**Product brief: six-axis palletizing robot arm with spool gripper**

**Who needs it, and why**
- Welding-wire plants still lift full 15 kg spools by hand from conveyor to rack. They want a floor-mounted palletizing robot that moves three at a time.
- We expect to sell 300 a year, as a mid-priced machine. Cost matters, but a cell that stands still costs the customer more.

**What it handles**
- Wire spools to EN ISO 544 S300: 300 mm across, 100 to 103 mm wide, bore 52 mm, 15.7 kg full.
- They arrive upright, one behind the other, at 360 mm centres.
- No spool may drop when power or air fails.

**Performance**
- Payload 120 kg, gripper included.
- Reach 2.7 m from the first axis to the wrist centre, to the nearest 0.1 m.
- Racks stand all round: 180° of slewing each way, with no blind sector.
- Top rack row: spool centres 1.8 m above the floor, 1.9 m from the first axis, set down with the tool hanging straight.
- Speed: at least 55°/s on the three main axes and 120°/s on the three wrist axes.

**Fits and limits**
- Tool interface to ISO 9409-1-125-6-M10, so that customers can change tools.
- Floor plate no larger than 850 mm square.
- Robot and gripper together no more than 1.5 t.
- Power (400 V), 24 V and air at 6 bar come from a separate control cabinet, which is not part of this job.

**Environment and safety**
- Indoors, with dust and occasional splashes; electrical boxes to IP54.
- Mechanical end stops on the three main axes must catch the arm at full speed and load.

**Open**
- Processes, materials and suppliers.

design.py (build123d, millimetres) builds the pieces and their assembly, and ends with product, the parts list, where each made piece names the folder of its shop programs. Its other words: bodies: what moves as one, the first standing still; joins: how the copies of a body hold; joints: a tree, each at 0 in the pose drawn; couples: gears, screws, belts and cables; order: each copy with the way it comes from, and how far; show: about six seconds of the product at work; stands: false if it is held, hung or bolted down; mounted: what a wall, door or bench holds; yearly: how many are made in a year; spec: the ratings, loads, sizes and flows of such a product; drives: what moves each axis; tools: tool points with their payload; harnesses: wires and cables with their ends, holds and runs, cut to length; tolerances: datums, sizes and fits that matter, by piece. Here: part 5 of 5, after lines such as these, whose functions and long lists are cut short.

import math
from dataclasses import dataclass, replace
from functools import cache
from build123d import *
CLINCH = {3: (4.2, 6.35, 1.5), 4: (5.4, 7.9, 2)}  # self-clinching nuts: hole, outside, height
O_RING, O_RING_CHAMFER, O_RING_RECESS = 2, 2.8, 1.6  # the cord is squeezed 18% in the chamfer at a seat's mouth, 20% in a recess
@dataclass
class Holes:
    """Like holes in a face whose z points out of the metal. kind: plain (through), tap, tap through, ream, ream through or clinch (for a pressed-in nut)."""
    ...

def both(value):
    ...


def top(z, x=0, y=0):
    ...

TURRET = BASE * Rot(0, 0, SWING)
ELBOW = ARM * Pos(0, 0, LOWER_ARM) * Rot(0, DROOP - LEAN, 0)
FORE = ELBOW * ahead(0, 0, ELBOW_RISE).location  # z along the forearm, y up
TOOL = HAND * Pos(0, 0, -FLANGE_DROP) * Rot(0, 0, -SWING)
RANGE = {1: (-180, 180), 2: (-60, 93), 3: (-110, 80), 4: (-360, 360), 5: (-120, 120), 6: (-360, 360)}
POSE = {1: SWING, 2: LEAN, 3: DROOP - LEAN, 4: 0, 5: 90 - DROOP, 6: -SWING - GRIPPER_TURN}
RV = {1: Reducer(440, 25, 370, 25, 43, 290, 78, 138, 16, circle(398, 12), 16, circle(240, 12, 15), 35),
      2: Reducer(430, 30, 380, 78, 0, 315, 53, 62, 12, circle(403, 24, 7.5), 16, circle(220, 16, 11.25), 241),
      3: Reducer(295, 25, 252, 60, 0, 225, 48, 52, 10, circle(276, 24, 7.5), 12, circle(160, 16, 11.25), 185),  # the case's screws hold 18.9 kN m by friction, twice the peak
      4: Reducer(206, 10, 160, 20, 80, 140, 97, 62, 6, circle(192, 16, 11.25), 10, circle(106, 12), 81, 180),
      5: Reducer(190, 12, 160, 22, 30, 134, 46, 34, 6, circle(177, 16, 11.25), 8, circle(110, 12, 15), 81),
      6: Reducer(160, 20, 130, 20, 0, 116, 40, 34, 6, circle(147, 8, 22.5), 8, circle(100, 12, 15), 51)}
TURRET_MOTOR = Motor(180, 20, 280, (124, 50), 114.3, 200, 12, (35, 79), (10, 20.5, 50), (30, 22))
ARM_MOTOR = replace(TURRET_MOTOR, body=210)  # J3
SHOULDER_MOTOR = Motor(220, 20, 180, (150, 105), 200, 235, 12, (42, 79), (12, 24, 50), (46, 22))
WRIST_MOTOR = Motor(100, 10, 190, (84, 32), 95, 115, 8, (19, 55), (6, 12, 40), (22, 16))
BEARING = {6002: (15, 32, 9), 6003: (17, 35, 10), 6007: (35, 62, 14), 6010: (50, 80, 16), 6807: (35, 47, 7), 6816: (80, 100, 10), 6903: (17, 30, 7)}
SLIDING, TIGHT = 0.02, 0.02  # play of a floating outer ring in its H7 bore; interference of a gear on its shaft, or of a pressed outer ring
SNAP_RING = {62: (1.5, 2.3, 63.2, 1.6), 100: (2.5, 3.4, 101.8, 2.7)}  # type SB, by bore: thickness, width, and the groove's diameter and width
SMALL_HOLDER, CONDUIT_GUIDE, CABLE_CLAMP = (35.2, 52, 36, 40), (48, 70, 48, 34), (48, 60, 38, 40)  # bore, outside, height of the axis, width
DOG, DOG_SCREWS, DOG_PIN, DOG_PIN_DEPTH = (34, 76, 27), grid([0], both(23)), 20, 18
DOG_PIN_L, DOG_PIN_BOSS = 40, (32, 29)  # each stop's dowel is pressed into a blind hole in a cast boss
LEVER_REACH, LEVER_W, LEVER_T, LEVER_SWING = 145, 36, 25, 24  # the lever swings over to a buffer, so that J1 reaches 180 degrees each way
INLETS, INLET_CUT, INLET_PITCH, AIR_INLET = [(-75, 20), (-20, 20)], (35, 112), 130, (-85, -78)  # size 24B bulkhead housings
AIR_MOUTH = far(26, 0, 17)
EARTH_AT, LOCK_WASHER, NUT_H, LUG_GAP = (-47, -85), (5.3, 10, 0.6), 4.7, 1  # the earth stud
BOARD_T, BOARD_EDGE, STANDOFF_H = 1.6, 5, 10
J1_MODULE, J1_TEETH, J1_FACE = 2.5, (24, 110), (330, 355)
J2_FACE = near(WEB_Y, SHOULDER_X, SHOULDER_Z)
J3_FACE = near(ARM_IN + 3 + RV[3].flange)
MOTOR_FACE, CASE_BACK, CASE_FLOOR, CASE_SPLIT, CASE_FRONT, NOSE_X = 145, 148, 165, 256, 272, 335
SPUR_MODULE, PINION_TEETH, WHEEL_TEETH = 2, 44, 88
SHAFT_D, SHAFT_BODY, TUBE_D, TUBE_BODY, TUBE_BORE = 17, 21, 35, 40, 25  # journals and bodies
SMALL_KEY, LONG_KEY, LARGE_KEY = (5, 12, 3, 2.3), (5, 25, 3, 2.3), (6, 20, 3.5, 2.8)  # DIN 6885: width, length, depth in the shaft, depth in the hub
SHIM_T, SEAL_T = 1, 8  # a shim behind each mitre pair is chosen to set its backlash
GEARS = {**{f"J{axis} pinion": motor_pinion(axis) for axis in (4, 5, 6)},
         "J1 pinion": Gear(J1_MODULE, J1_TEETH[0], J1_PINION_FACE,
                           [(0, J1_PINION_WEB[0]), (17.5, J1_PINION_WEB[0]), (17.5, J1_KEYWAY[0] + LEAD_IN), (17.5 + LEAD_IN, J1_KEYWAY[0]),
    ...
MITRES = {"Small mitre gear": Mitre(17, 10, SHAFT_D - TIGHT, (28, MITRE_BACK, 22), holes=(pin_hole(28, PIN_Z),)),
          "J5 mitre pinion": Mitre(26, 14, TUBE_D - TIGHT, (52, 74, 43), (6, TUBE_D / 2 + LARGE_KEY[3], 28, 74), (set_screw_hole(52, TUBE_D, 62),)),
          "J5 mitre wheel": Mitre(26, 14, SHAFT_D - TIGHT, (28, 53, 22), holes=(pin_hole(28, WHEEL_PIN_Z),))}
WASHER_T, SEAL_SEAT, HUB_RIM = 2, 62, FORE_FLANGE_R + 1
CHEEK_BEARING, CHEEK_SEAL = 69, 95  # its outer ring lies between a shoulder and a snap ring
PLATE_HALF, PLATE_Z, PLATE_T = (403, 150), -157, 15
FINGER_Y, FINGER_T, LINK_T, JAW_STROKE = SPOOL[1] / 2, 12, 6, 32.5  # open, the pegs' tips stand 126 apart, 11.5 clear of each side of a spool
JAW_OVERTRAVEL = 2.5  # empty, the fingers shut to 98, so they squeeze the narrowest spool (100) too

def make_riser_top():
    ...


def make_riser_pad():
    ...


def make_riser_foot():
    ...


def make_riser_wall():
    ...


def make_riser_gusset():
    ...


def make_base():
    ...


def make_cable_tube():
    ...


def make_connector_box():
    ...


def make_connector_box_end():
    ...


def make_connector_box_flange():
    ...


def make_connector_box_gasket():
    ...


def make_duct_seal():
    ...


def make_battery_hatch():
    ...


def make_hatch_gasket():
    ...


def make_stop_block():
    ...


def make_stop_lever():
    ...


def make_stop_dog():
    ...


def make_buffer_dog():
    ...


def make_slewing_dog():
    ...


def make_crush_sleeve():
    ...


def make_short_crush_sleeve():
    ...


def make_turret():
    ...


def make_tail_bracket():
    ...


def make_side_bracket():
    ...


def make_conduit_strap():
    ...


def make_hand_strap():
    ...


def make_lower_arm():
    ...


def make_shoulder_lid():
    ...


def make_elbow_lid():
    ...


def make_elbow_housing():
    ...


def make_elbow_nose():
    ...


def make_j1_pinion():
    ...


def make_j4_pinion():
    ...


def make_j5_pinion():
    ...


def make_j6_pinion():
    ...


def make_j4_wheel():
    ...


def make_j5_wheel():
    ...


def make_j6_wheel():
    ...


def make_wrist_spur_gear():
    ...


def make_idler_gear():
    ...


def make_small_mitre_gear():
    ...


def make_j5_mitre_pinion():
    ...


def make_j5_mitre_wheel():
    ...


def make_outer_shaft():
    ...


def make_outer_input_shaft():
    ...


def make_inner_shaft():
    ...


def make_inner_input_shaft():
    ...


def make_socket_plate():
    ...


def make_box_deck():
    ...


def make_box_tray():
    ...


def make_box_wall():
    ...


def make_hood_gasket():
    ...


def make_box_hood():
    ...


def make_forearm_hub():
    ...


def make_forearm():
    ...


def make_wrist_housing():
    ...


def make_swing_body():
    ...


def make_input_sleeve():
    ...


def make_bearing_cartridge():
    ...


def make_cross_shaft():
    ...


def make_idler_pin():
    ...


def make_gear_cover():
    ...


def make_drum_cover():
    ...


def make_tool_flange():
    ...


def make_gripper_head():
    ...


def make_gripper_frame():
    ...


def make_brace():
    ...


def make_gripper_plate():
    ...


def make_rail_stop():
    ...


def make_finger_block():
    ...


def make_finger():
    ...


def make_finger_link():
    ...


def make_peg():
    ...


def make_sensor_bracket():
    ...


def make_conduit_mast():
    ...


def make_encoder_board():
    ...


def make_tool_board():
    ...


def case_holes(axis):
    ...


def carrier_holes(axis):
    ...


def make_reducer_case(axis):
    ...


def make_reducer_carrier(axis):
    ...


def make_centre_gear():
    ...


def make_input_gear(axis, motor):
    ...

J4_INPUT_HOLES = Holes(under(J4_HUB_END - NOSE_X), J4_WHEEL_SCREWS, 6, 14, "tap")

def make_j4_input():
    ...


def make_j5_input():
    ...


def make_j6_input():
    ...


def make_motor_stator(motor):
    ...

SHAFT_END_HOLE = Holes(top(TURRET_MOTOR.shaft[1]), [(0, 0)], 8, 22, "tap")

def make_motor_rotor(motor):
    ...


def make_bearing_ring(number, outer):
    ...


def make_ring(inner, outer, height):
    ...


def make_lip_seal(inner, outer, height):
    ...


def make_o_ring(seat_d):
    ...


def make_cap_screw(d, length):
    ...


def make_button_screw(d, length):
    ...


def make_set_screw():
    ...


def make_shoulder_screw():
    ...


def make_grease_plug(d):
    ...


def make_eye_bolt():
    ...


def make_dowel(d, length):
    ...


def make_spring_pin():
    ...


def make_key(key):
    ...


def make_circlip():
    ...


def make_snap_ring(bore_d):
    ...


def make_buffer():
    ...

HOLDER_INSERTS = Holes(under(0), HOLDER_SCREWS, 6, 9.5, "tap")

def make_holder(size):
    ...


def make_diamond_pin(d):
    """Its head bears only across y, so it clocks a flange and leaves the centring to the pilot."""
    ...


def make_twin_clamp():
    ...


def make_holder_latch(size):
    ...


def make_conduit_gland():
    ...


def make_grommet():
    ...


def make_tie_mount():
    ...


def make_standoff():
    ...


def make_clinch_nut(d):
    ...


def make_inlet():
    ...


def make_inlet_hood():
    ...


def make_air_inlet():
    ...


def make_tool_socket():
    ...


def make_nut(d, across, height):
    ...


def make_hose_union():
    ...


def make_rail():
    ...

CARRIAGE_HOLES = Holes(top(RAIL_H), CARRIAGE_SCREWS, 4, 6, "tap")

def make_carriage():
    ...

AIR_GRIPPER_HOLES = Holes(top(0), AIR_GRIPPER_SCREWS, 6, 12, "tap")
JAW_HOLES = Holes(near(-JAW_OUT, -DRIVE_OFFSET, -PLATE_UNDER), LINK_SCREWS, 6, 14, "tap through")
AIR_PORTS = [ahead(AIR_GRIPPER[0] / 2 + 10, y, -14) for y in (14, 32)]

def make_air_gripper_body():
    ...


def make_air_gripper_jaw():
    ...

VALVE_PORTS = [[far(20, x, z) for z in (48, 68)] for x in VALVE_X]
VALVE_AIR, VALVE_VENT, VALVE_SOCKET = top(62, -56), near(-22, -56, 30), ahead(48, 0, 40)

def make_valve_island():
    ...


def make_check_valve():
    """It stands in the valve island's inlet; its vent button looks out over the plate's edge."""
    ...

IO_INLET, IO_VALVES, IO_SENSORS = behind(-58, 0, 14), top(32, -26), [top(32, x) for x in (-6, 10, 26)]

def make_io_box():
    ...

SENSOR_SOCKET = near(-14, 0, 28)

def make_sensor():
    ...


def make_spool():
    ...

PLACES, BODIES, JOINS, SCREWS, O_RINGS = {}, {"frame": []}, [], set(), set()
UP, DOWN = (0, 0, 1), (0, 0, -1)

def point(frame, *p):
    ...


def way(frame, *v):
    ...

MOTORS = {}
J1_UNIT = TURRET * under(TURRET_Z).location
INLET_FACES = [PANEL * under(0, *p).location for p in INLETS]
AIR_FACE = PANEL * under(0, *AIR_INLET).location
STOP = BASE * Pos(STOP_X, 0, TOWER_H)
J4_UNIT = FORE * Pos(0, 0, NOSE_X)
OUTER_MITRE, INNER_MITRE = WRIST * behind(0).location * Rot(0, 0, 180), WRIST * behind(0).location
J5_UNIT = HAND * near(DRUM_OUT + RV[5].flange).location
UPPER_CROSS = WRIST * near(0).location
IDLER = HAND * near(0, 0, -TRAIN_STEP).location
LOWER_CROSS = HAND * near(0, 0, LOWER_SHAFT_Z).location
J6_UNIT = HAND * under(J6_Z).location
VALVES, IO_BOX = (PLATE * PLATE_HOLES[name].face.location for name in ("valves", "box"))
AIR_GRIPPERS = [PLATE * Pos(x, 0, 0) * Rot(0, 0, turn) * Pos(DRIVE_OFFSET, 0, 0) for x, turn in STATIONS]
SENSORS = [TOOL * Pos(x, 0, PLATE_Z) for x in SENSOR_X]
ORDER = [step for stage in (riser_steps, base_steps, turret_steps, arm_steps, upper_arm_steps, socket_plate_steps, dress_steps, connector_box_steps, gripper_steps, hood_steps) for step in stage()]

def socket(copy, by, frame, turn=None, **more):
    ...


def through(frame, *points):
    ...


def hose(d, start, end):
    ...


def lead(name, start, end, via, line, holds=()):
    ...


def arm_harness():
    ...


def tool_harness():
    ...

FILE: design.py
def gripper_harnesses():
    ends = {}
    for k, (frame, inlet) in enumerate(zip(SENSORS, IO_SENSORS)):
        ends[f"sensor {k + 1}"] = socket(f"Sensor-{k + 1}", "M8 3", frame * SENSOR_SOCKET.location)
        ends[f"input {k + 1}"] = socket("Sensor box-1", "M8 3", IO_BOX * inlet.location, way(TOOL, 0, 1, 0), keyed="numbered sleeve")
    ready = lambda kind, d: {"kind": kind, "d": d, "from": "a", "to": "b", "amps": 0.15}
    ways = [[180, "plate 1", 352, "plate 2", 225, point(TOOL, 225, -50, -125)], [390, *through(TOOL, (20, -75, -125), (200, -35, -120))], [140, point(TOOL, 340, -70, -110)]]
    leads = [lead(f"Sensor {k + 1}", ends[f"sensor {k + 1}"], ends[f"input {k + 1}"], via, ready("3x0.25 sensor cable", 4), [p for p in via if isinstance(p, str)]) for k, via in enumerate(ways)]
    leads.append(lead("Valves", socket("Sensor box-1", "M12 5", IO_BOX * IO_VALVES.location, way(TOOL, -1, 0, 0)), socket("Valve island-1", "M12 5", VALVES * VALVE_SOCKET.location),
                      [150], ready("4x0.34 sensor cable", 5)))
    for k, (frame, ports, x, length) in enumerate(zip(AIR_GRIPPERS, VALVE_PORTS, (-165, 185, 175), (295, 340, 280))):
        for n, (valve, port) in enumerate(zip(ports, AIR_PORTS)):
            y = (TOOL.inverse() * frame * port.location).position.Y
            leads.append(lead(f"Air {k + 1}{'ab'[n]}", socket("Valve island-1", "fitting", VALVES * valve.location), socket(f"Air gripper body-{k + 1}", "fitting", frame * port.location),
                              [length + 20 * n, *through(TOOL, (0.5 * x, y - 15, PLATE_Z + valve.origin.Z), (x, y, PLATE_Z + 5))], hose(4, "a", "b")))
    return leads


def supply_leads():
    """From the base down to the floor, and on to the cabinet."""
    leads = []  # the power cable is a hybrid, with 6 mm2 cores for J2 and thinner ones for the wrist and the brakes
    for k, (name, kind, d) in enumerate((("Power cable", "37x4 screened motor cable 600 V", 26), ("Signal cable", "23x0.34 screened twisted-pair cable", 16))):
        y = INLETS[k][0]
        hood = socket(f"Inlet-{k + 1}", "heavy-duty 42", INLET_FACES[k] * Pos(0, 0, 98), drawn=f"Inlet hood-{k + 1}", amps=40, keyed="coding pins")
        leads.append(lead(name, hood, {"by": "open", "at": [-830, y, 20], "out": [1, 0, 0]}, [600, [-660, y, 400], [-675, y, 200], [-720, y, 55]],
                          {"kind": kind, "d": d, "from": "a", "to": "b", "amps": (23, 0.3)[k]}))
    return leads + [lead("Air supply", socket("Air inlet-2", "fitting", AIR_FACE * AIR_MOUTH.location), {"by": "open", "at": [-830, -110, 8], "out": [1, 0, 0]},
                         [560, [-505, -95, 130], [-600, -108, 28]], hose(8, "a", "b"))]


HARNESSES = [arm_harness(), tool_harness(), *gripper_harnesses(), *supply_leads()]


# ================================================================ pieces, joints and drives

WHITE = "#f0f0f3 paint"
IRON, CAST_ALUMINIUM, ALUMINIUM = "ductile iron", "aluminium A356", "aluminium 6061-T6"
PLATE_STEEL, SHEET_STEEL, SHAFT_STEEL, GEAR_STEEL = "mild steel S235", "steel DC01", "alloy steel 42CrMo4", "case-hardening steel 16MnCr5"
MADE = [(PLATE_STEEL, "#14289a paint", "Riser foot, Riser wall, Riser gusset, Riser top, Riser pad"),
        (IRON, WHITE, "Base, Turret, Lower arm, Elbow housing, Elbow nose, Wrist housing, Swing body"),
        (CAST_ALUMINIUM, WHITE, "Forearm"),
        (ALUMINIUM, WHITE, "Forearm hub, Gear cover, Drum cover"),
        (ALUMINIUM, "aluminium", "Input sleeve, Finger block, Rail stop"),
        (ALUMINIUM, "#e4e5ea paint", "Gripper head, Gripper frame, Gripper plate"),
        (SHEET_STEEL, WHITE, "Connector box, Connector box end, Battery hatch, Socket plate, Box tray, Box wall, Box hood, Shoulder lid, Elbow lid"),
        ("foam", "grey rubber", "Connector box gasket, Hatch gasket, Hood gasket, Duct seal"),
        (PLATE_STEEL, WHITE, "Connector box flange, Box deck, Tail bracket, Side bracket, Conduit strap, Hand strap, Crush sleeve, Short crush sleeve"),
        (SHAFT_STEEL, WHITE, "Stop block, Slewing dog, Stop dog, Buffer dog"),
        (PLATE_STEEL, "zinc steel", "Conduit mast, Sensor bracket"),
        (PLATE_STEEL, "#e9c640 paint", "Brace"),
        (SHAFT_STEEL, "#e9c640 paint", "Stop lever"),
        (GEAR_STEEL, "blackened steel", ", ".join([*GEARS, *MITRES])),
        (SHAFT_STEEL, "blackened steel", "Outer shaft, Outer input shaft, Cross shaft, Idler pin, Bearing cartridge, Tool flange, Cable tube"),
        (SHAFT_STEEL, "ground steel", "Inner shaft, Inner input shaft"),
        ("stainless steel 304", "stainless steel", "Finger, Finger link, Peg")]
PIECES = {name: {"folder": name.lower().replace(" ", "_"), "material": material, "finish": finish} for material, finish, names in MADE for name in names.split(", ")}


def buy(piece, name, material, finish, grams, *patterns, male=None, **more):
    threads = [{"male": False, "d": h.d, "pitch": h.pitch, "from": point(p), "to": point(p, 0, 0, -h.depth)} for h in patterns for p in h.places()]
    threads += [{"male": True, "d": male[0], "pitch": male[1], "from": [0, 0, 0], "to": [0, 0, -male[2]]}] if male else []
    PIECES[piece] = {"bought": name, "material": material, "finish": finish, "grams": grams, **({"threads": threads} if threads else {}), **more}


# rated and peak torque in N m, speed in degrees a second, and the grams of case, carrier and input
# Reducers are rated at 15 rpm. The J2 motor gives 48 x 241 x 0.83 = 9600 N m at the axis's full speed, so there too the reducer sets the rating.
RATING = {1: (3100, 7800, 77, (38000, 35000, 6500)), 2: (9000, 22500, 63, (42000, 76000, 950)), 3: (3700, 9300, 63, (10000, 31000, 950)),
          4: (820, 2200, 136, (8500, 7000, 1500)), 5: (780, 1960, 148, (3700, 5300, 300)), 6: (410, 1020, 200, (2300, 3700, 300))}
for axis, (rated, _, _, grams) in RATING.items():
    unit = f"{'hollow ' * (axis in (1, 4))}cycloidal reducer {RV[axis].od} mm, {rated} N m, ratio {RV[axis].ratio}, with main bearings, seal and input gear"
    buy(f"J{axis} reducer case", unit, "steel", "blackened steel" if axis == 1 else WHITE, grams[0], *[case_holes(axis)] * (axis in (2, 3)))
    buy(f"J{axis} reducer carrier", unit, "steel", "blackened steel", grams[1], *[carrier_holes(axis)] * (axis != 5))
    buy(f"J{axis} reducer input", unit, "steel", "ground steel", grams[2], *[J4_INPUT_HOLES] * (axis == 4))
for kind, rating, grams in (("Turret", "180 frame, high inertia, 400 V 5.5 kW, 35 N m, 13 A", (27000, 8000)), ("Arm", "180 frame, 400 V 5.5 kW, 35 N m, 13 A", (21000, 7000)),
                            ("Shoulder", "220 frame, 400 V 13 kW, 48 N m at 2600 rpm, 23 A", (34000, 10000)), ("Wrist", "100 frame, 400 V 2 kW, 6.4 N m, 6 A", (5300, 1200))):
    unit = f"AC servo motor {rating}, with shaft oil seal, 24 V spring brake and 17 bit multi-turn encoder"
    buy(f"{kind} motor stator", unit, "steel", "black paint", grams[0])
    buy(f"{kind} motor rotor", unit, "steel", "ground steel", grams[1], *[SHAFT_END_HOLE] * (kind != "Wrist"))
for number, grams in ((6002, 30), (6003, 39), (6007, 155), (6010, 260), (6807, 30), (6816, 150), (6903, 18)):
    for ring, share in (("inner", 0.4), ("outer", 0.6)):
        name = "deep groove ball bearing {} x {} x {}".format(*BEARING[number]) + ", with two contact seals (2RS)" * (number in (6010, 6903)) + ", clearance C3" * (number in (6003, 6007, 6807, 6903))
        buy(f"Bearing {number} {ring}", name, "bearing steel", "ground steel", round(grams * share))
PIECES.update({f"{kind} M{d}x{length}": {"bought": f"{'ISO4762' if kind == 'Screw' else 'ISO7380'} M{d}x{length}", "finish": "zinc steel"} for kind, d, length in sorted(SCREWS)})
PIECES.update({f"O ring {int(d)}": {"bought": f"ORING {int(d)}x{O_RING}", "material": "rubber NBR"} for d in sorted(O_RINGS)})
PIECES.update({f"Dowel {size}": {"bought": f"ISO2338 {size}"} for size in ("8x40", "10x20")})
PIECES.update({"Set screw": {"bought": "ISO4026 M5x8"}, "Washer M10": {"bought": "ISO7089 M10"}, "Washer M20": {"bought": "ISO7089 M20"},
               "Earth stud": {"bought": "ISO4762 M5x16"}, "Earth nut": {"bought": "ISO4032 M5"}})
PIECES.update({name: {"folder": name.lower().replace(" ", "_"), "material": "FR4", "finish": "green plastic"} for name in ("Encoder board", "Tool board")})
buy("Key 5x12", "parallel key DIN6885 A 5 x 5 x 12, steel C45", "steel C45", "bright steel", 2.1)
buy("Key 5x25", "parallel key DIN6885 A 5 x 5 x 25, steel C45", "steel C45", "bright steel", 4.7)
buy("Key 6x20", "parallel key DIN6885 A 6 x 6 x 20, steel C45", "steel C45", "bright steel", 5.3)
buy("Spring pin", "slotted spring pin ISO 8752 5 x 28, heavy duty, 17.54 kN", "spring steel", "blackened steel", 2.6)
buy("Circlip", "shaft circlip DIN 471 17 x 1, groove 16.2 x 1.1", "spring steel", "blackened steel", 0.8, flexible=True)
for d, grams in ((62, 4.9), (100, 19.6)):
    buy(f"Snap ring {d}", "flat-wire snap ring for bores SB {}, {} x {}, groove {} x {}".format(d, *SNAP_RING[d]), "spring steel", "blackened steel", grams, flexible=True)
buy("Dowel 20x40", "hardened dowel pin ISO 8734 20 x 40, m6", "steel", "ground steel", 98)
buy("Diamond pin 8x20", "hardened diamond locating pin 8 x 20, shank r6, head g6", "steel", "ground steel", 6.5)
buy("Diamond pin 10x20", "hardened diamond locating pin 10 x 20, shank r6, head g6", "steel", "ground steel", 10)
buy("Small shim", "shim ring DIN 988 17 x 24 x 1", "steel", "bright steel", 1.8)
buy("Large shim", "shim ring DIN 988 35 x 45 x 1", "steel", "bright steel", 4.9)
buy("Lock washer", "serrated lock washer for M5, 5.3 x 10 x 0.6", "spring steel", "zinc steel", 0.3)
buy("Spacer ring", "shim ring DIN 988 17 x 24 x 2", "steel", "bright steel", 3.5)
buy("J1 lip seal", "shaft seal DIN 3760 120 x 150 x 12, with dust lip", "rubber FKM", "brown rubber", 95)
buy("J5 lip seal", "shaft seal DIN 3760 80 x 95 x 8", "rubber FKM", "brown rubber", 28)
buy("Shaft seal", "shaft seal DIN 3760 40 x 62 x 8", "rubber FKM", "brown rubber", 20)
buy("Grease plug", "screw plug DIN908 M10x1, steel, hexagon socket 5", "steel", "zinc steel", 6, male=(10, 1, 6))
buy("Gallery plug", "screw plug DIN908 M14x1.5, steel, hexagon socket 6", "steel", "zinc steel", 18, male=(14, 1.5, 10))
buy("Eye bolt", "eye bolt DIN580 M16, 700 kg, steel C15E, zinc-plated", "steel", "zinc steel", 273, male=(16, 2, 27))
buy("Shoulder screw", "shoulder screw 16 x 30, M12", "steel", "blackened steel", 98, male=(12, 1.75, 18))
buy("Buffer", "push-in polyurethane buffer 26 x 6, for a 17 bore", "TPU", "black rubber", 5)
buy("Twin clamp", "hinged twin clamp for two 31 mm hoses, with two M6 inserts", "PA6", "black plastic", 85, HOLDER_INSERTS)
buy("Small holder", "hinged conduit holder NW 26 with latch and two M6 inserts", "PA6", "black plastic", 80, HOLDER_INSERTS)
buy("Cable clamp", "hinged conduit clamp NW 36 with swivel ring and two M6 inserts", "PA6", "grey plastic", 70, HOLDER_INSERTS)
buy("Holder latch", PIECES["Small holder"]["bought"], "PA6", "#a8403c plastic", 6)
buy("Conduit guide", "hinged slide ring for conduit NW 26, with latch and two M6 inserts", "PA6", "black plastic", 90, HOLDER_INSERTS)
buy("Guide latch", PIECES["Conduit guide"]["bought"], "PA6", "#a8403c plastic", 6)
buy("Conduit gland", "flanged conduit fitting NW 26, with flange seal and cable sealing insert", "PA6", "black plastic", 55)
buy("Grommet", "two-way membrane grommet for a 22 hole in 2 mm sheet, IP67", "rubber EPDM", "black rubber", 3)
buy("Tie mount", "screw-on cable tie mount, M5", "PA6", "black plastic", 5)
buy("Standoff", "self-clinching blind standoff M3 x 12", "steel", "zinc steel", 1, Holes(top(STANDOFF_H), [(0, 0)], 3, 6, "tap"))
for d, (_, _, height) in CLINCH.items():
    buy(f"Clinch nut M{d}", f"self-clinching nut M{d}, knurled, for 2 mm sheet", "steel", "zinc steel", {3: 0.4, 4: 0.7}[d], Holes(top(height), [(0, 0)], d, height + 1.4, "tap"))
buy("Inlet", "modular heavy-duty connector size 24B, 690 V, contacts to 40 A: IP65 bulkhead housing with flange gasket, inserts and hood", "aluminium", "grey paint", 380)
buy("Inlet hood", PIECES["Inlet"]["bought"], "aluminium", "grey paint", 480)
buy("Air inlet", "bulkhead push-in elbow for 8 mm hose, M14 x 1, with sealing ring", "brass", "nickel", 45, male=(14, 1, 20))

buy("Air inlet nut", "panel nut M14 x 1", "brass", "nickel", 5, Holes(top(4), [(0, 0)], 14, 4, "tap", fine=1))
buy("Tool socket", "bulkhead signal socket M23, 8 pins, IP67, thread M20 x 1.5", "brass", "nickel", 55, male=(20, 1.5, 14))
buy("Tool socket nut", "panel nut M20 x 1.5", "brass", "nickel", 7, Holes(top(4), [(0, 0)], 20, 4, "tap", fine=1.5))
buy("Hose union", "hose union on a foot, with push-in fittings for 8 mm hose, 10 bar", "aluminium", "aluminium", 70)
buy("Rail", "profile rail 15, 200 long, with two standard carriages, 11.4 kN", "bearing steel", "ground steel", 290)
buy("Carriage", PIECES["Rail"]["bought"], "bearing steel", "ground steel", 180, CARRIAGE_HOLES)
buy("Air gripper body", "wide parallel gripper: twin air cylinder 25 x 35 with rack and pinion, 6 bar", "aluminium", "aluminium", 700, AIR_GRIPPER_HOLES)
buy("Air gripper jaw", PIECES["Air gripper body"]["bought"], "aluminium", "aluminium", 380, JAW_HOLES)
buy("Valve island", "valve island, three 5/2 spring-return solenoid valves 24 V 1 W for compressed air, M12 socket, with a check valve for 8 mm hose and its hand vent in the inlet", "aluminium", "dark grey paint", 620)
buy("Check valve", PIECES["Valve island"]["bought"], "brass", "nickel", 45)
buy("Sensor box", "passive sensor and actuator box 24 V 2 A, two M12 and three M8 sockets", "PA6", "dark grey plastic", 110)
buy("Sensor", "photoelectric proximity sensor 24 V PNP, 300 mm, M8 socket", "PBT", "#27409a plastic", 25)
buy("Spool", "spool of welding wire S300, 15 kg", "steel", "#141a5c plastic", 15700, prop=True)


def hinge(name, on, moves, frame, direction=UP, **more):
    return {"name": name, "type": "hinge", "on": on, "moves": moves, "at": point(frame), "axis": way(frame, *direction), **more}


LINKS = ["frame", "turret", "lower arm", "elbow", "forearm", "hand", "tool"]
AXES = {1: (J1_UNIT, DOWN), 2: (TURRET * J2_FACE.location, DOWN), 3: (ELBOW * J3_FACE.location, DOWN), 4: (J4_UNIT, UP), 5: (J5_UNIT, DOWN), 6: (J6_UNIT, DOWN)}
JOINTS = [hinge(f"J{k}", LINKS[k - 1], LINKS[k], *AXES[k], range=[limit - POSE[k] for limit in RANGE[k]]) for k in AXES]
SPUR_RATIO = WHEEL_TEETH / PINION_TEETH
# The controller adds the turn of J4 to the J5 and J6 motors, and the swing of J5 to the J6 motor; here each shaft follows its own axis alone
# each shaft: the link that carries it, its frame and axis, what it follows, the ratio, and the two copies in mesh
SHAFTS = [("J1 gear", "turret", J1_UNIT, DOWN, "J1", RV[1].ratio, "J1 reducer input-1", "J1 reducer carrier-1"),
          ("J1 rotor", "turret", MOTORS[1][1], DOWN, "J1 gear", -J1_TEETH[1] / J1_TEETH[0], "J1 pinion-1", "J1 reducer input-1"),
          ("J2 rotor", "turret", MOTORS[2][1], DOWN, "J2", RV[2].ratio, "J2 reducer input-1", "J2 reducer carrier-1"),
          ("J3 rotor", "elbow", MOTORS[3][1], DOWN, "J3", -RV[3].ratio, "J3 reducer input-1", "J3 reducer carrier-1"),
          ("J4 gear", "elbow", J4_UNIT, UP, "J4", RV[4].ratio, "J4 reducer input-1", "J4 reducer carrier-1"),
          ("J4 rotor", "elbow", MOTORS[4][1], UP, "J4 gear", -SPUR_RATIO, "J4 pinion-1", "J4 wheel-1"),
          ("J5 gear", "hand", J5_UNIT, DOWN, "J5", -RV[5].ratio, "J5 reducer input-1", "J5 reducer carrier-1"),
          ("J5 shaft", "forearm", OUTER_MITRE * Pos(0, 0, 81), UP, "J5 gear", 1 / RV[5].ratio - 1, "J5 mitre pinion-1", "J5 mitre wheel-1"),  # 1 : 1, less the swing of the hand
          ("J5 rotor", "elbow", MOTORS[5][1], DOWN, "J5 shaft", -SPUR_RATIO, "J5 pinion-1", "J5 wheel-1"),
          ("J6 gear", "hand", J6_UNIT, UP, "J6", -RV[6].ratio, "J6 reducer input-1", "J6 reducer carrier-1"),
          ("lower cross shaft", "hand", LOWER_CROSS * Pos(0, 0, 81), UP, "J6 gear", -1, "Small mitre gear-4", "Small mitre gear-3"),
          ("idler", "hand", IDLER * Pos(0, 0, 95), UP, "lower cross shaft", -1, "Idler gear-1", "Wrist spur gear-2"),
          ("upper cross shaft", "hand", UPPER_CROSS * Pos(0, 0, 81), UP, "idler", -1, "Wrist spur gear-1", "Idler gear-1"),
          ("J6 shaft", "elbow", FORE * Pos(0, 0, CASE_FLOOR - 5), DOWN, "upper cross shaft", -1, "Small mitre gear-1", "Small mitre gear-2"),
          ("J6 rotor", "elbow", MOTORS[6][1], DOWN, "J6 shaft", -SPUR_RATIO, "J6 pinion-1", "J6 wheel-1")]
JOINTS += [hinge(name, on, name, frame, direction) for name, on, frame, direction, *_ in SHAFTS]
COUPLES = [{"follows": name, "drive": drive, "ratio": ratio, "between": pair, **({"unit": True} if "carrier" in pair[1] else {})} for name, _, _, _, drive, ratio, *pair in SHAFTS]
DRIVES = [{"joint": f"J{k}", "by": MOTORS[k][0], "rated": rated, "peak": peak, "speed": speed, "brake": True, **({"with": f"J{k - 1}"} if k > 4 else {})}
          for k, (rated, peak, speed, _) in RATING.items()]
JOINTS.append(hinge("stop lever", "frame", "stop lever", STOP * Pos(0, 0, 15), range=list(both(LEVER_SWING)), holds_by="load"))
for k, frame in enumerate(AIR_GRIPPERS):
    a, b = f"jaw {k + 1}a", f"jaw {k + 1}b"
    JOINTS += [{**hinge(name, "tool", name, frame, (0, side, 0)), "type": "slide", "range": [-JAW_OVERTRAVEL, JAW_STROKE]} for name, side in ((a, -1), (b, 1))]
    COUPLES.append({"follows": b, "drive": a, "ratio": 1, "between": [f"Air gripper jaw-{2 * k + 2}", f"Air gripper jaw-{2 * k + 1}"], "unit": True})
    DRIVES.append({"joint": a, "by": [f"Air gripper body-{k + 1}", f"Air gripper jaw-{2 * k + 1}"], "rated": 200, "peak": 225, "speed": 100})

SHOW = [{"move": {"jaw 1a": JAW_STROKE}, "seconds": 0.4}, {"move": {"jaw 1a": 0}, "seconds": 0.4},
        {"move": {"J2": -4, "J3": -16, "J5": 20}, "seconds": 1},
        {"move": {"J1": 75, "J2": -12, "J3": -22, "J4": 12, "J5": 34, "J6": 40}, "seconds": 1.4},
        {"move": {"J1": 110, "J2": 26, "J3": -10, "J4": 0, "J5": -16, "J6": 70}, "seconds": 1.4},
        {"move": {"jaw 1a": JAW_STROKE}, "seconds": 0.4},
        {"move": {"J1": 0, "J2": 0, "J3": 0, "J5": 0, "J6": 0, "jaw 1a": 0}, "seconds": 2}]

if __name__ == "__main__":
    def copies(piece, shape):
        return [place * shape for place in PLACES[piece]]

    assembly = Compound(children=[
        *copies("Riser foot", make_riser_foot()),  # Riser foot
        *copies("Riser wall", make_riser_wall()),  # Riser wall
        *copies("Riser gusset", make_riser_gusset()),  # Riser gusset
        *copies("Riser top", make_riser_top()),  # Riser top
        *copies("Riser pad", make_riser_pad()),  # Riser pad
        *copies("Base", make_base()),  # Base
        *copies("Turret", make_turret()),  # Turret
        *copies("Lower arm", make_lower_arm()),  # Lower arm
        *copies("Elbow housing", make_elbow_housing()),  # Elbow housing
        *copies("Elbow nose", make_elbow_nose()),  # Elbow nose
        *copies("Wrist housing", make_wrist_housing()),  # Wrist housing
        *copies("Swing body", make_swing_body()),  # Swing body
        *copies("Forearm", make_forearm()),  # Forearm
        *copies("Forearm hub", make_forearm_hub()),  # Forearm hub
        *copies("Gear cover", make_gear_cover()),  # Gear cover
        *copies("Drum cover", make_drum_cover()),  # Drum cover
        *copies("Cable tube", make_cable_tube()),  # Cable tube
        *copies("Input sleeve", make_input_sleeve()),  # Input sleeve
        *copies("Finger block", make_finger_block()),  # Finger block
        *copies("Rail stop", make_rail_stop()),  # Rail stop
        *copies("Gripper head", make_gripper_head()),  # Gripper head
        *copies("Gripper frame", make_gripper_frame()),  # Gripper frame
        *copies("Gripper plate", make_gripper_plate()),  # Gripper plate
        *copies("Connector box", make_connector_box()),  # Connector box
        *copies("Battery hatch", make_battery_hatch()),  # Battery hatch
        *copies("Connector box end", make_connector_box_end()),  # Connector box end
        *copies("Connector box flange", make_connector_box_flange()),  # Connector box flange
        *copies("Connector box gasket", make_connector_box_gasket()),  # Connector box gasket
        *copies("Hatch gasket", make_hatch_gasket()),  # Hatch gasket
        *copies("Duct seal", make_duct_seal()),  # Duct seal
        *copies("Socket plate", make_socket_plate()),  # Socket plate
        *copies("Box wall", make_box_wall()),  # Box wall
        *copies("Hood gasket", make_hood_gasket()),  # Hood gasket
        *copies("Box tray", make_box_tray()),  # Box tray
        *copies("Box hood", make_box_hood()),  # Box hood
        *copies("Shoulder lid", make_shoulder_lid()),  # Shoulder lid
        *copies("Elbow lid", make_elbow_lid()),  # Elbow lid
        *copies("Box deck", make_box_deck()),  # Box deck
        *copies("Tail bracket", make_tail_bracket()),  # Tail bracket
        *copies("Side bracket", make_side_bracket()),  # Side bracket
        *copies("Conduit strap", make_conduit_strap()),  # Conduit strap
        *copies("Hand strap", make_hand_strap()),  # Hand strap
        *copies("Stop block", make_stop_block()),  # Stop block
        *copies("Slewing dog", make_slewing_dog()),  # Slewing dog
        *copies("Stop dog", make_stop_dog()),  # Stop dog
        *copies("Buffer dog", make_buffer_dog()),  # Buffer dog
        *copies("Crush sleeve", make_crush_sleeve()),  # Crush sleeve
        *copies("Short crush sleeve", make_short_crush_sleeve()),  # Short crush sleeve
        *copies("Conduit mast", make_conduit_mast()),  # Conduit mast
        *copies("Sensor bracket", make_sensor_bracket()),  # Sensor bracket
        *copies("Brace", make_brace()),  # Brace
        *copies("Stop lever", make_stop_lever()),  # Stop lever
        *copies("J4 pinion", make_j4_pinion()),  # J4 pinion
        *copies("J5 pinion", make_j5_pinion()),  # J5 pinion
        *copies("J6 pinion", make_j6_pinion()),  # J6 pinion
        *copies("J1 pinion", make_j1_pinion()),  # J1 pinion
        *copies("J4 wheel", make_j4_wheel()),  # J4 wheel
        *copies("J5 wheel", make_j5_wheel()),  # J5 wheel
        *copies("J6 wheel", make_j6_wheel()),  # J6 wheel
        *copies("Wrist spur gear", make_wrist_spur_gear()),  # Wrist spur gear
        *copies("Idler gear", make_idler_gear()),  # Idler gear
        *copies("Small mitre gear", make_small_mitre_gear()),  # Small mitre gear
        *copies("J5 mitre pinion", make_j5_mitre_pinion()),  # J5 mitre pinion
        *copies("J5 mitre wheel", make_j5_mitre_wheel()),  # J5 mitre wheel
        *copies("Outer shaft", make_outer_shaft()),  # Outer shaft
        *copies("Outer input shaft", make_outer_input_shaft()),  # Outer input shaft
        *copies("Cross shaft", make_cross_shaft()),  # Cross shaft
        *copies("Idler pin", make_idler_pin()),  # Idler pin
        *copies("Bearing cartridge", make_bearing_cartridge()),  # Bearing cartridge
        *copies("Tool flange", make_tool_flange()),  # Tool flange
        *copies("Inner shaft", make_inner_shaft()),  # Inner shaft
        *copies("Inner input shaft", make_inner_input_shaft()),  # Inner input shaft
        *copies("Finger", make_finger()),  # Finger
        *copies("Finger link", make_finger_link()),  # Finger link
        *copies("Peg", make_peg()),  # Peg
        *copies("J1 reducer case", make_reducer_case(1)),  # J1 reducer case
        *copies("J1 reducer carrier", make_reducer_carrier(1)),  # J1 reducer carrier
        *copies("J1 reducer input", make_centre_gear()),  # J1 reducer input
        *copies("J2 reducer case", make_reducer_case(2)),  # J2 reducer case
        *copies("J2 reducer carrier", make_reducer_carrier(2)),  # J2 reducer carrier
        *copies("J2 reducer input", make_input_gear(2, SHOULDER_MOTOR)),  # J2 reducer input
        *copies("J3 reducer case", make_reducer_case(3)),  # J3 reducer case
        *copies("J3 reducer carrier", make_reducer_carrier(3)),  # J3 reducer carrier
        *copies("J3 reducer input", make_input_gear(3, ARM_MOTOR)),  # J3 reducer input
        *copies("J4 reducer case", make_reducer_case(4)),  # J4 reducer case
        *copies("J4 reducer carrier", make_reducer_carrier(4)),  # J4 reducer carrier
        *copies("J4 reducer input", make_j4_input()),  # J4 reducer input
        *copies("J5 reducer case", make_reducer_case(5)),  # J5 reducer case
        *copies("J5 reducer carrier", make_reducer_carrier(5)),  # J5 reducer carrier
        *copies("J5 reducer input", make_j5_input()),  # J5 reducer input
        *copies("J6 reducer case", make_reducer_case(6)),  # J6 reducer case
        *copies("J6 reducer carrier", make_reducer_carrier(6)),  # J6 reducer carrier
        *copies("J6 reducer input", make_j6_input()),  # J6 reducer input
        *copies("Turret motor stator", make_motor_stator(TURRET_MOTOR)),  # Turret motor stator
        *copies("Turret motor rotor", make_motor_rotor(TURRET_MOTOR)),  # Turret motor rotor
        *copies("Arm motor stator", make_motor_stator(ARM_MOTOR)),  # Arm motor stator
        *copies("Arm motor rotor", make_motor_rotor(ARM_MOTOR)),  # Arm motor rotor
        *copies("Shoulder motor stator", make_motor_stator(SHOULDER_MOTOR)),  # Shoulder motor stator
        *copies("Shoulder motor rotor", make_motor_rotor(SHOULDER_MOTOR)),  # Shoulder motor rotor
        *copies("Wrist motor stator", make_motor_stator(WRIST_MOTOR)),  # Wrist motor stator
        *copies("Wrist motor rotor", make_motor_rotor(WRIST_MOTOR)),  # Wrist motor rotor
        *copies("Bearing 6003 inner", make_bearing_ring(6003, outer=False)),  # Bearing 6003 inner
        *copies("Bearing 6003 outer", make_bearing_ring(6003, outer=True)),  # Bearing 6003 outer
        *copies("Bearing 6007 inner", make_bearing_ring(6007, outer=False)),  # Bearing 6007 inner
        *copies("Bearing 6007 outer", make_bearing_ring(6007, outer=True)),  # Bearing 6007 outer
        *copies("Bearing 6807 inner", make_bearing_ring(6807, outer=False)),  # Bearing 6807 inner
        *copies("Bearing 6807 outer", make_bearing_ring(6807, outer=True)),  # Bearing 6807 outer
        *copies("Bearing 6816 inner", make_bearing_ring(6816, outer=False)),  # Bearing 6816 inner
        *copies("Bearing 6816 outer", make_bearing_ring(6816, outer=True)),  # Bearing 6816 outer
        *copies("Bearing 6002 inner", make_bearing_ring(6002, outer=False)),  # Bearing 6002 inner
        *copies("Bearing 6002 outer", make_bearing_ring(6002, outer=True)),  # Bearing 6002 outer
        *copies("Bearing 6010 inner", make_bearing_ring(6010, outer=False)),  # Bearing 6010 inner
        *copies("Bearing 6010 outer", make_bearing_ring(6010, outer=True)),  # Bearing 6010 outer
        *copies("Bearing 6903 inner", make_bearing_ring(6903, outer=False)),  # Bearing 6903 inner
        *copies("Bearing 6903 outer", make_bearing_ring(6903, outer=True)),  # Bearing 6903 outer
        *copies("Button screw M4x8", make_button_screw(4, 8)),  # Button screw M4x8
        *copies("Button screw M5x12", make_button_screw(5, 12)),  # Button screw M5x12
        *copies("Screw M3x6", make_cap_screw(3, 6)),  # Screw M3x6
        *copies("Screw M3x16", make_cap_screw(3, 16)),  # Screw M3x16
        *copies("Screw M4x10", make_cap_screw(4, 10)),  # Screw M4x10
        *copies("Screw M4x12", make_cap_screw(4, 12)),  # Screw M4x12
        *copies("Screw M4x20", make_cap_screw(4, 20)),  # Screw M4x20
        *copies("Screw M4x30", make_cap_screw(4, 30)),  # Screw M4x30
        *copies("Screw M4x35", make_cap_screw(4, 35)),  # Screw M4x35
        *copies("Screw M5x16", make_cap_screw(5, 16)),  # Screw M5x16
        *copies("Screw M5x30", make_cap_screw(5, 30)),  # Screw M5x30
        *copies("Screw M5x35", make_cap_screw(5, 35)),  # Screw M5x35
        *copies("Screw M6x12", make_cap_screw(6, 12)),  # Screw M6x12
        *copies("Screw M6x14", make_cap_screw(6, 14)),  # Screw M6x14
        *copies("Screw M6x16", make_cap_screw(6, 16)),  # Screw M6x16
        *copies("Screw M6x20", make_cap_screw(6, 20)),  # Screw M6x20
        *copies("Screw M6x25", make_cap_screw(6, 25)),  # Screw M6x25
        *copies("Screw M6x30", make_cap_screw(6, 30)),  # Screw M6x30
        *copies("Screw M6x35", make_cap_screw(6, 35)),  # Screw M6x35
        *copies("Screw M6x70", make_cap_screw(6, 70)),  # Screw M6x70
        *copies("Screw M8x20", make_cap_screw(8, 20)),  # Screw M8x20
        *copies("Screw M8x25", make_cap_screw(8, 25)),  # Screw M8x25
        *copies("Screw M8x35", make_cap_screw(8, 35)),  # Screw M8x35
        *copies("Screw M8x70", make_cap_screw(8, 70)),  # Screw M8x70
        *copies("Screw M10x25", make_cap_screw(10, 25)),  # Screw M10x25
        *copies("Screw M10x30", make_cap_screw(10, 30)),  # Screw M10x30
        *copies("Screw M10x35", make_cap_screw(10, 35)),  # Screw M10x35
        *copies("Screw M10x45", make_cap_screw(10, 45)),  # Screw M10x45
        *copies("Screw M10x110", make_cap_screw(10, 110)),  # Screw M10x110
        *copies("Screw M12x35", make_cap_screw(12, 35)),  # Screw M12x35
        *copies("Screw M12x50", make_cap_screw(12, 50)),  # Screw M12x50
        *copies("Screw M12x110", make_cap_screw(12, 110)),  # Screw M12x110
        *copies("Screw M16x50", make_cap_screw(16, 50)),  # Screw M16x50
        *copies("Screw M16x60", make_cap_screw(16, 60)),  # Screw M16x60
        *copies("Screw M20x65", make_cap_screw(20, 65)),  # Screw M20x65
        *copies("O ring 76", make_o_ring(76.4)),  # O ring 76
        *copies("O ring 95", make_o_ring(95)),  # O ring 95
        *copies("O ring 114", make_o_ring(114.36)),  # O ring 114
        *copies("O ring 120", make_o_ring(120)),  # O ring 120
        *copies("O ring 130", make_o_ring(130.06)),  # O ring 130
        *copies("O ring 156", make_o_ring(156.4)),  # O ring 156
        *copies("O ring 160", make_o_ring(160.06)),  # O ring 160
        *copies("O ring 200", make_o_ring(200.06)),  # O ring 200
        *copies("O ring 252", make_o_ring(252.06)),  # O ring 252
        *copies("O ring 370", make_o_ring(370.06)),  # O ring 370
        *copies("O ring 380", make_o_ring(380.06)),  # O ring 380
        *copies("Diamond pin 8x20", make_diamond_pin(8)),  # Diamond pin 8x20
        *copies("Diamond pin 10x20", make_diamond_pin(10)),  # Diamond pin 10x20
        *copies("Dowel 8x40", make_dowel(8, 40)),  # Dowel 8x40
        *copies("Dowel 10x20", make_dowel(10, 20)),  # Dowel 10x20
        *copies("Dowel 20x40", make_dowel(DOG_PIN + TIGHT, DOG_PIN_L)),  # Dowel 20x40
        *copies("Set screw", make_set_screw()),  # Set screw
        *copies("Washer M10", make_ring(10.5, 20, WASHER_T)),  # Washer M10
        *copies("Washer M20", make_ring(21, 37, 3)),  # Washer M20
        *copies("Earth stud", make_cap_screw(5, 16)),  # Earth stud
        *copies("Earth nut", make_nut(5, 8, NUT_H)),  # Earth nut
        *copies("Encoder board", make_encoder_board()),  # Encoder board
        *copies("Tool board", make_tool_board()),  # Tool board
        *copies("Key 5x12", make_key(SMALL_KEY)),  # Key 5x12
        *copies("Key 5x25", make_key(LONG_KEY)),  # Key 5x25
        *copies("Key 6x20", make_key(LARGE_KEY)),  # Key 6x20
        *copies("Spring pin", make_spring_pin()),  # Spring pin
        *copies("Circlip", make_circlip()),  # Circlip
        *copies("Snap ring 62", make_snap_ring(62)),  # Snap ring 62
        *copies("Snap ring 100", make_snap_ring(100)),  # Snap ring 100
        *copies("Small shim", make_ring(SHAFT_D, 24, SHIM_T)),  # Small shim
        *copies("Large shim", make_ring(TUBE_D, 45, SHIM_T)),  # Large shim
        *copies("Lock washer", make_ring(*LOCK_WASHER)),  # Lock washer
        *copies("Spacer ring", make_ring(SHAFT_D, 24, 2)),  # Spacer ring
        *copies("J1 lip seal", make_lip_seal(120, 150, 12)),  # J1 lip seal
        *copies("J5 lip seal", make_lip_seal(80, CHEEK_SEAL, SEAL_T)),  # J5 lip seal
        *copies("Shaft seal", make_lip_seal(TUBE_BODY, SEAL_SEAT, SEAL_T)),  # Shaft seal
        *copies("Grease plug", make_grease_plug(10)),  # Grease plug
        *copies("Gallery plug", make_grease_plug(14)),  # Gallery plug
        *copies("Eye bolt", make_eye_bolt()),  # Eye bolt
        *copies("Shoulder screw", make_shoulder_screw()),  # Shoulder screw
        *copies("Buffer", make_buffer()),  # Buffer
        *copies("Twin clamp", make_twin_clamp()),  # Twin clamp
        *copies("Small holder", make_holder(SMALL_HOLDER)),  # Small holder
        *copies("Cable clamp", make_holder(CABLE_CLAMP)),  # Cable clamp
        *copies("Holder latch", make_holder_latch(SMALL_HOLDER)),  # Holder latch
        *copies("Conduit guide", make_holder(CONDUIT_GUIDE)),  # Conduit guide
        *copies("Guide latch", make_holder_latch(CONDUIT_GUIDE)),  # Guide latch
        *copies("Conduit gland", make_conduit_gland()),  # Conduit gland
        *copies("Grommet", make_grommet()),  # Grommet
        *copies("Tie mount", make_tie_mount()),  # Tie mount
        *copies("Standoff", make_standoff()),  # Standoff
        *copies("Clinch nut M3", make_clinch_nut(3)),  # Clinch nut M3
        *copies("Clinch nut M4", make_clinch_nut(4)),  # Clinch nut M4
        *copies("Inlet", make_inlet()),  # Inlet
        *copies("Inlet hood", make_inlet_hood()),  # Inlet hood
        *copies("Air inlet", make_air_inlet()),  # Air inlet
        *copies("Air inlet nut", make_nut(14, 19, 4)),  # Air inlet nut
        *copies("Tool socket", make_tool_socket()),  # Tool socket
        *copies("Tool socket nut", make_nut(20, 24, 4)),  # Tool socket nut
        *copies("Hose union", make_hose_union()),  # Hose union
        *copies("Rail", make_rail()),  # Rail
        *copies("Carriage", make_carriage()),  # Carriage
        *copies("Air gripper body", make_air_gripper_body()),  # Air gripper body
        *copies("Air gripper jaw", make_air_gripper_jaw()),  # Air gripper jaw
        *copies("Valve island", make_valve_island()),  # Valve island
        *copies("Check valve", make_check_valve()),  # Check valve
        *copies("Sensor box", make_io_box()),  # Sensor box
        *copies("Sensor", make_sensor()),  # Sensor
        *copies("Spool", make_spool()),  # Spool
    ])

product = {"name": "Six-axis palletizing robot with spool gripper",
           "yearly": 300,
           "pieces": PIECES,
           "bodies": BODIES,
           "joins": JOINS,
           "joints": JOINTS,
           "couples": COUPLES,
           "drives": DRIVES,
           "tools": [{"on": "Tool flange-1", "at": point(TOOL), "payload_kg": 120}],
           "tolerances": {"together": [["Base", "Stop block"], ["Elbow housing", "Elbow nose"]]},  # screwed together, each pair has its dowel holes reamed in one pass
           "harnesses": HARNESSES,
           "order": ORDER,
           "show": SHOW,
           "stands": False,
           "mounted": ["Riser foot-1"],
           "spec": {"volts": 400, "grams": 1295000}}  # the mass is an estimate: arm 1020 kg, riser 200, gripper 44, two spools 31
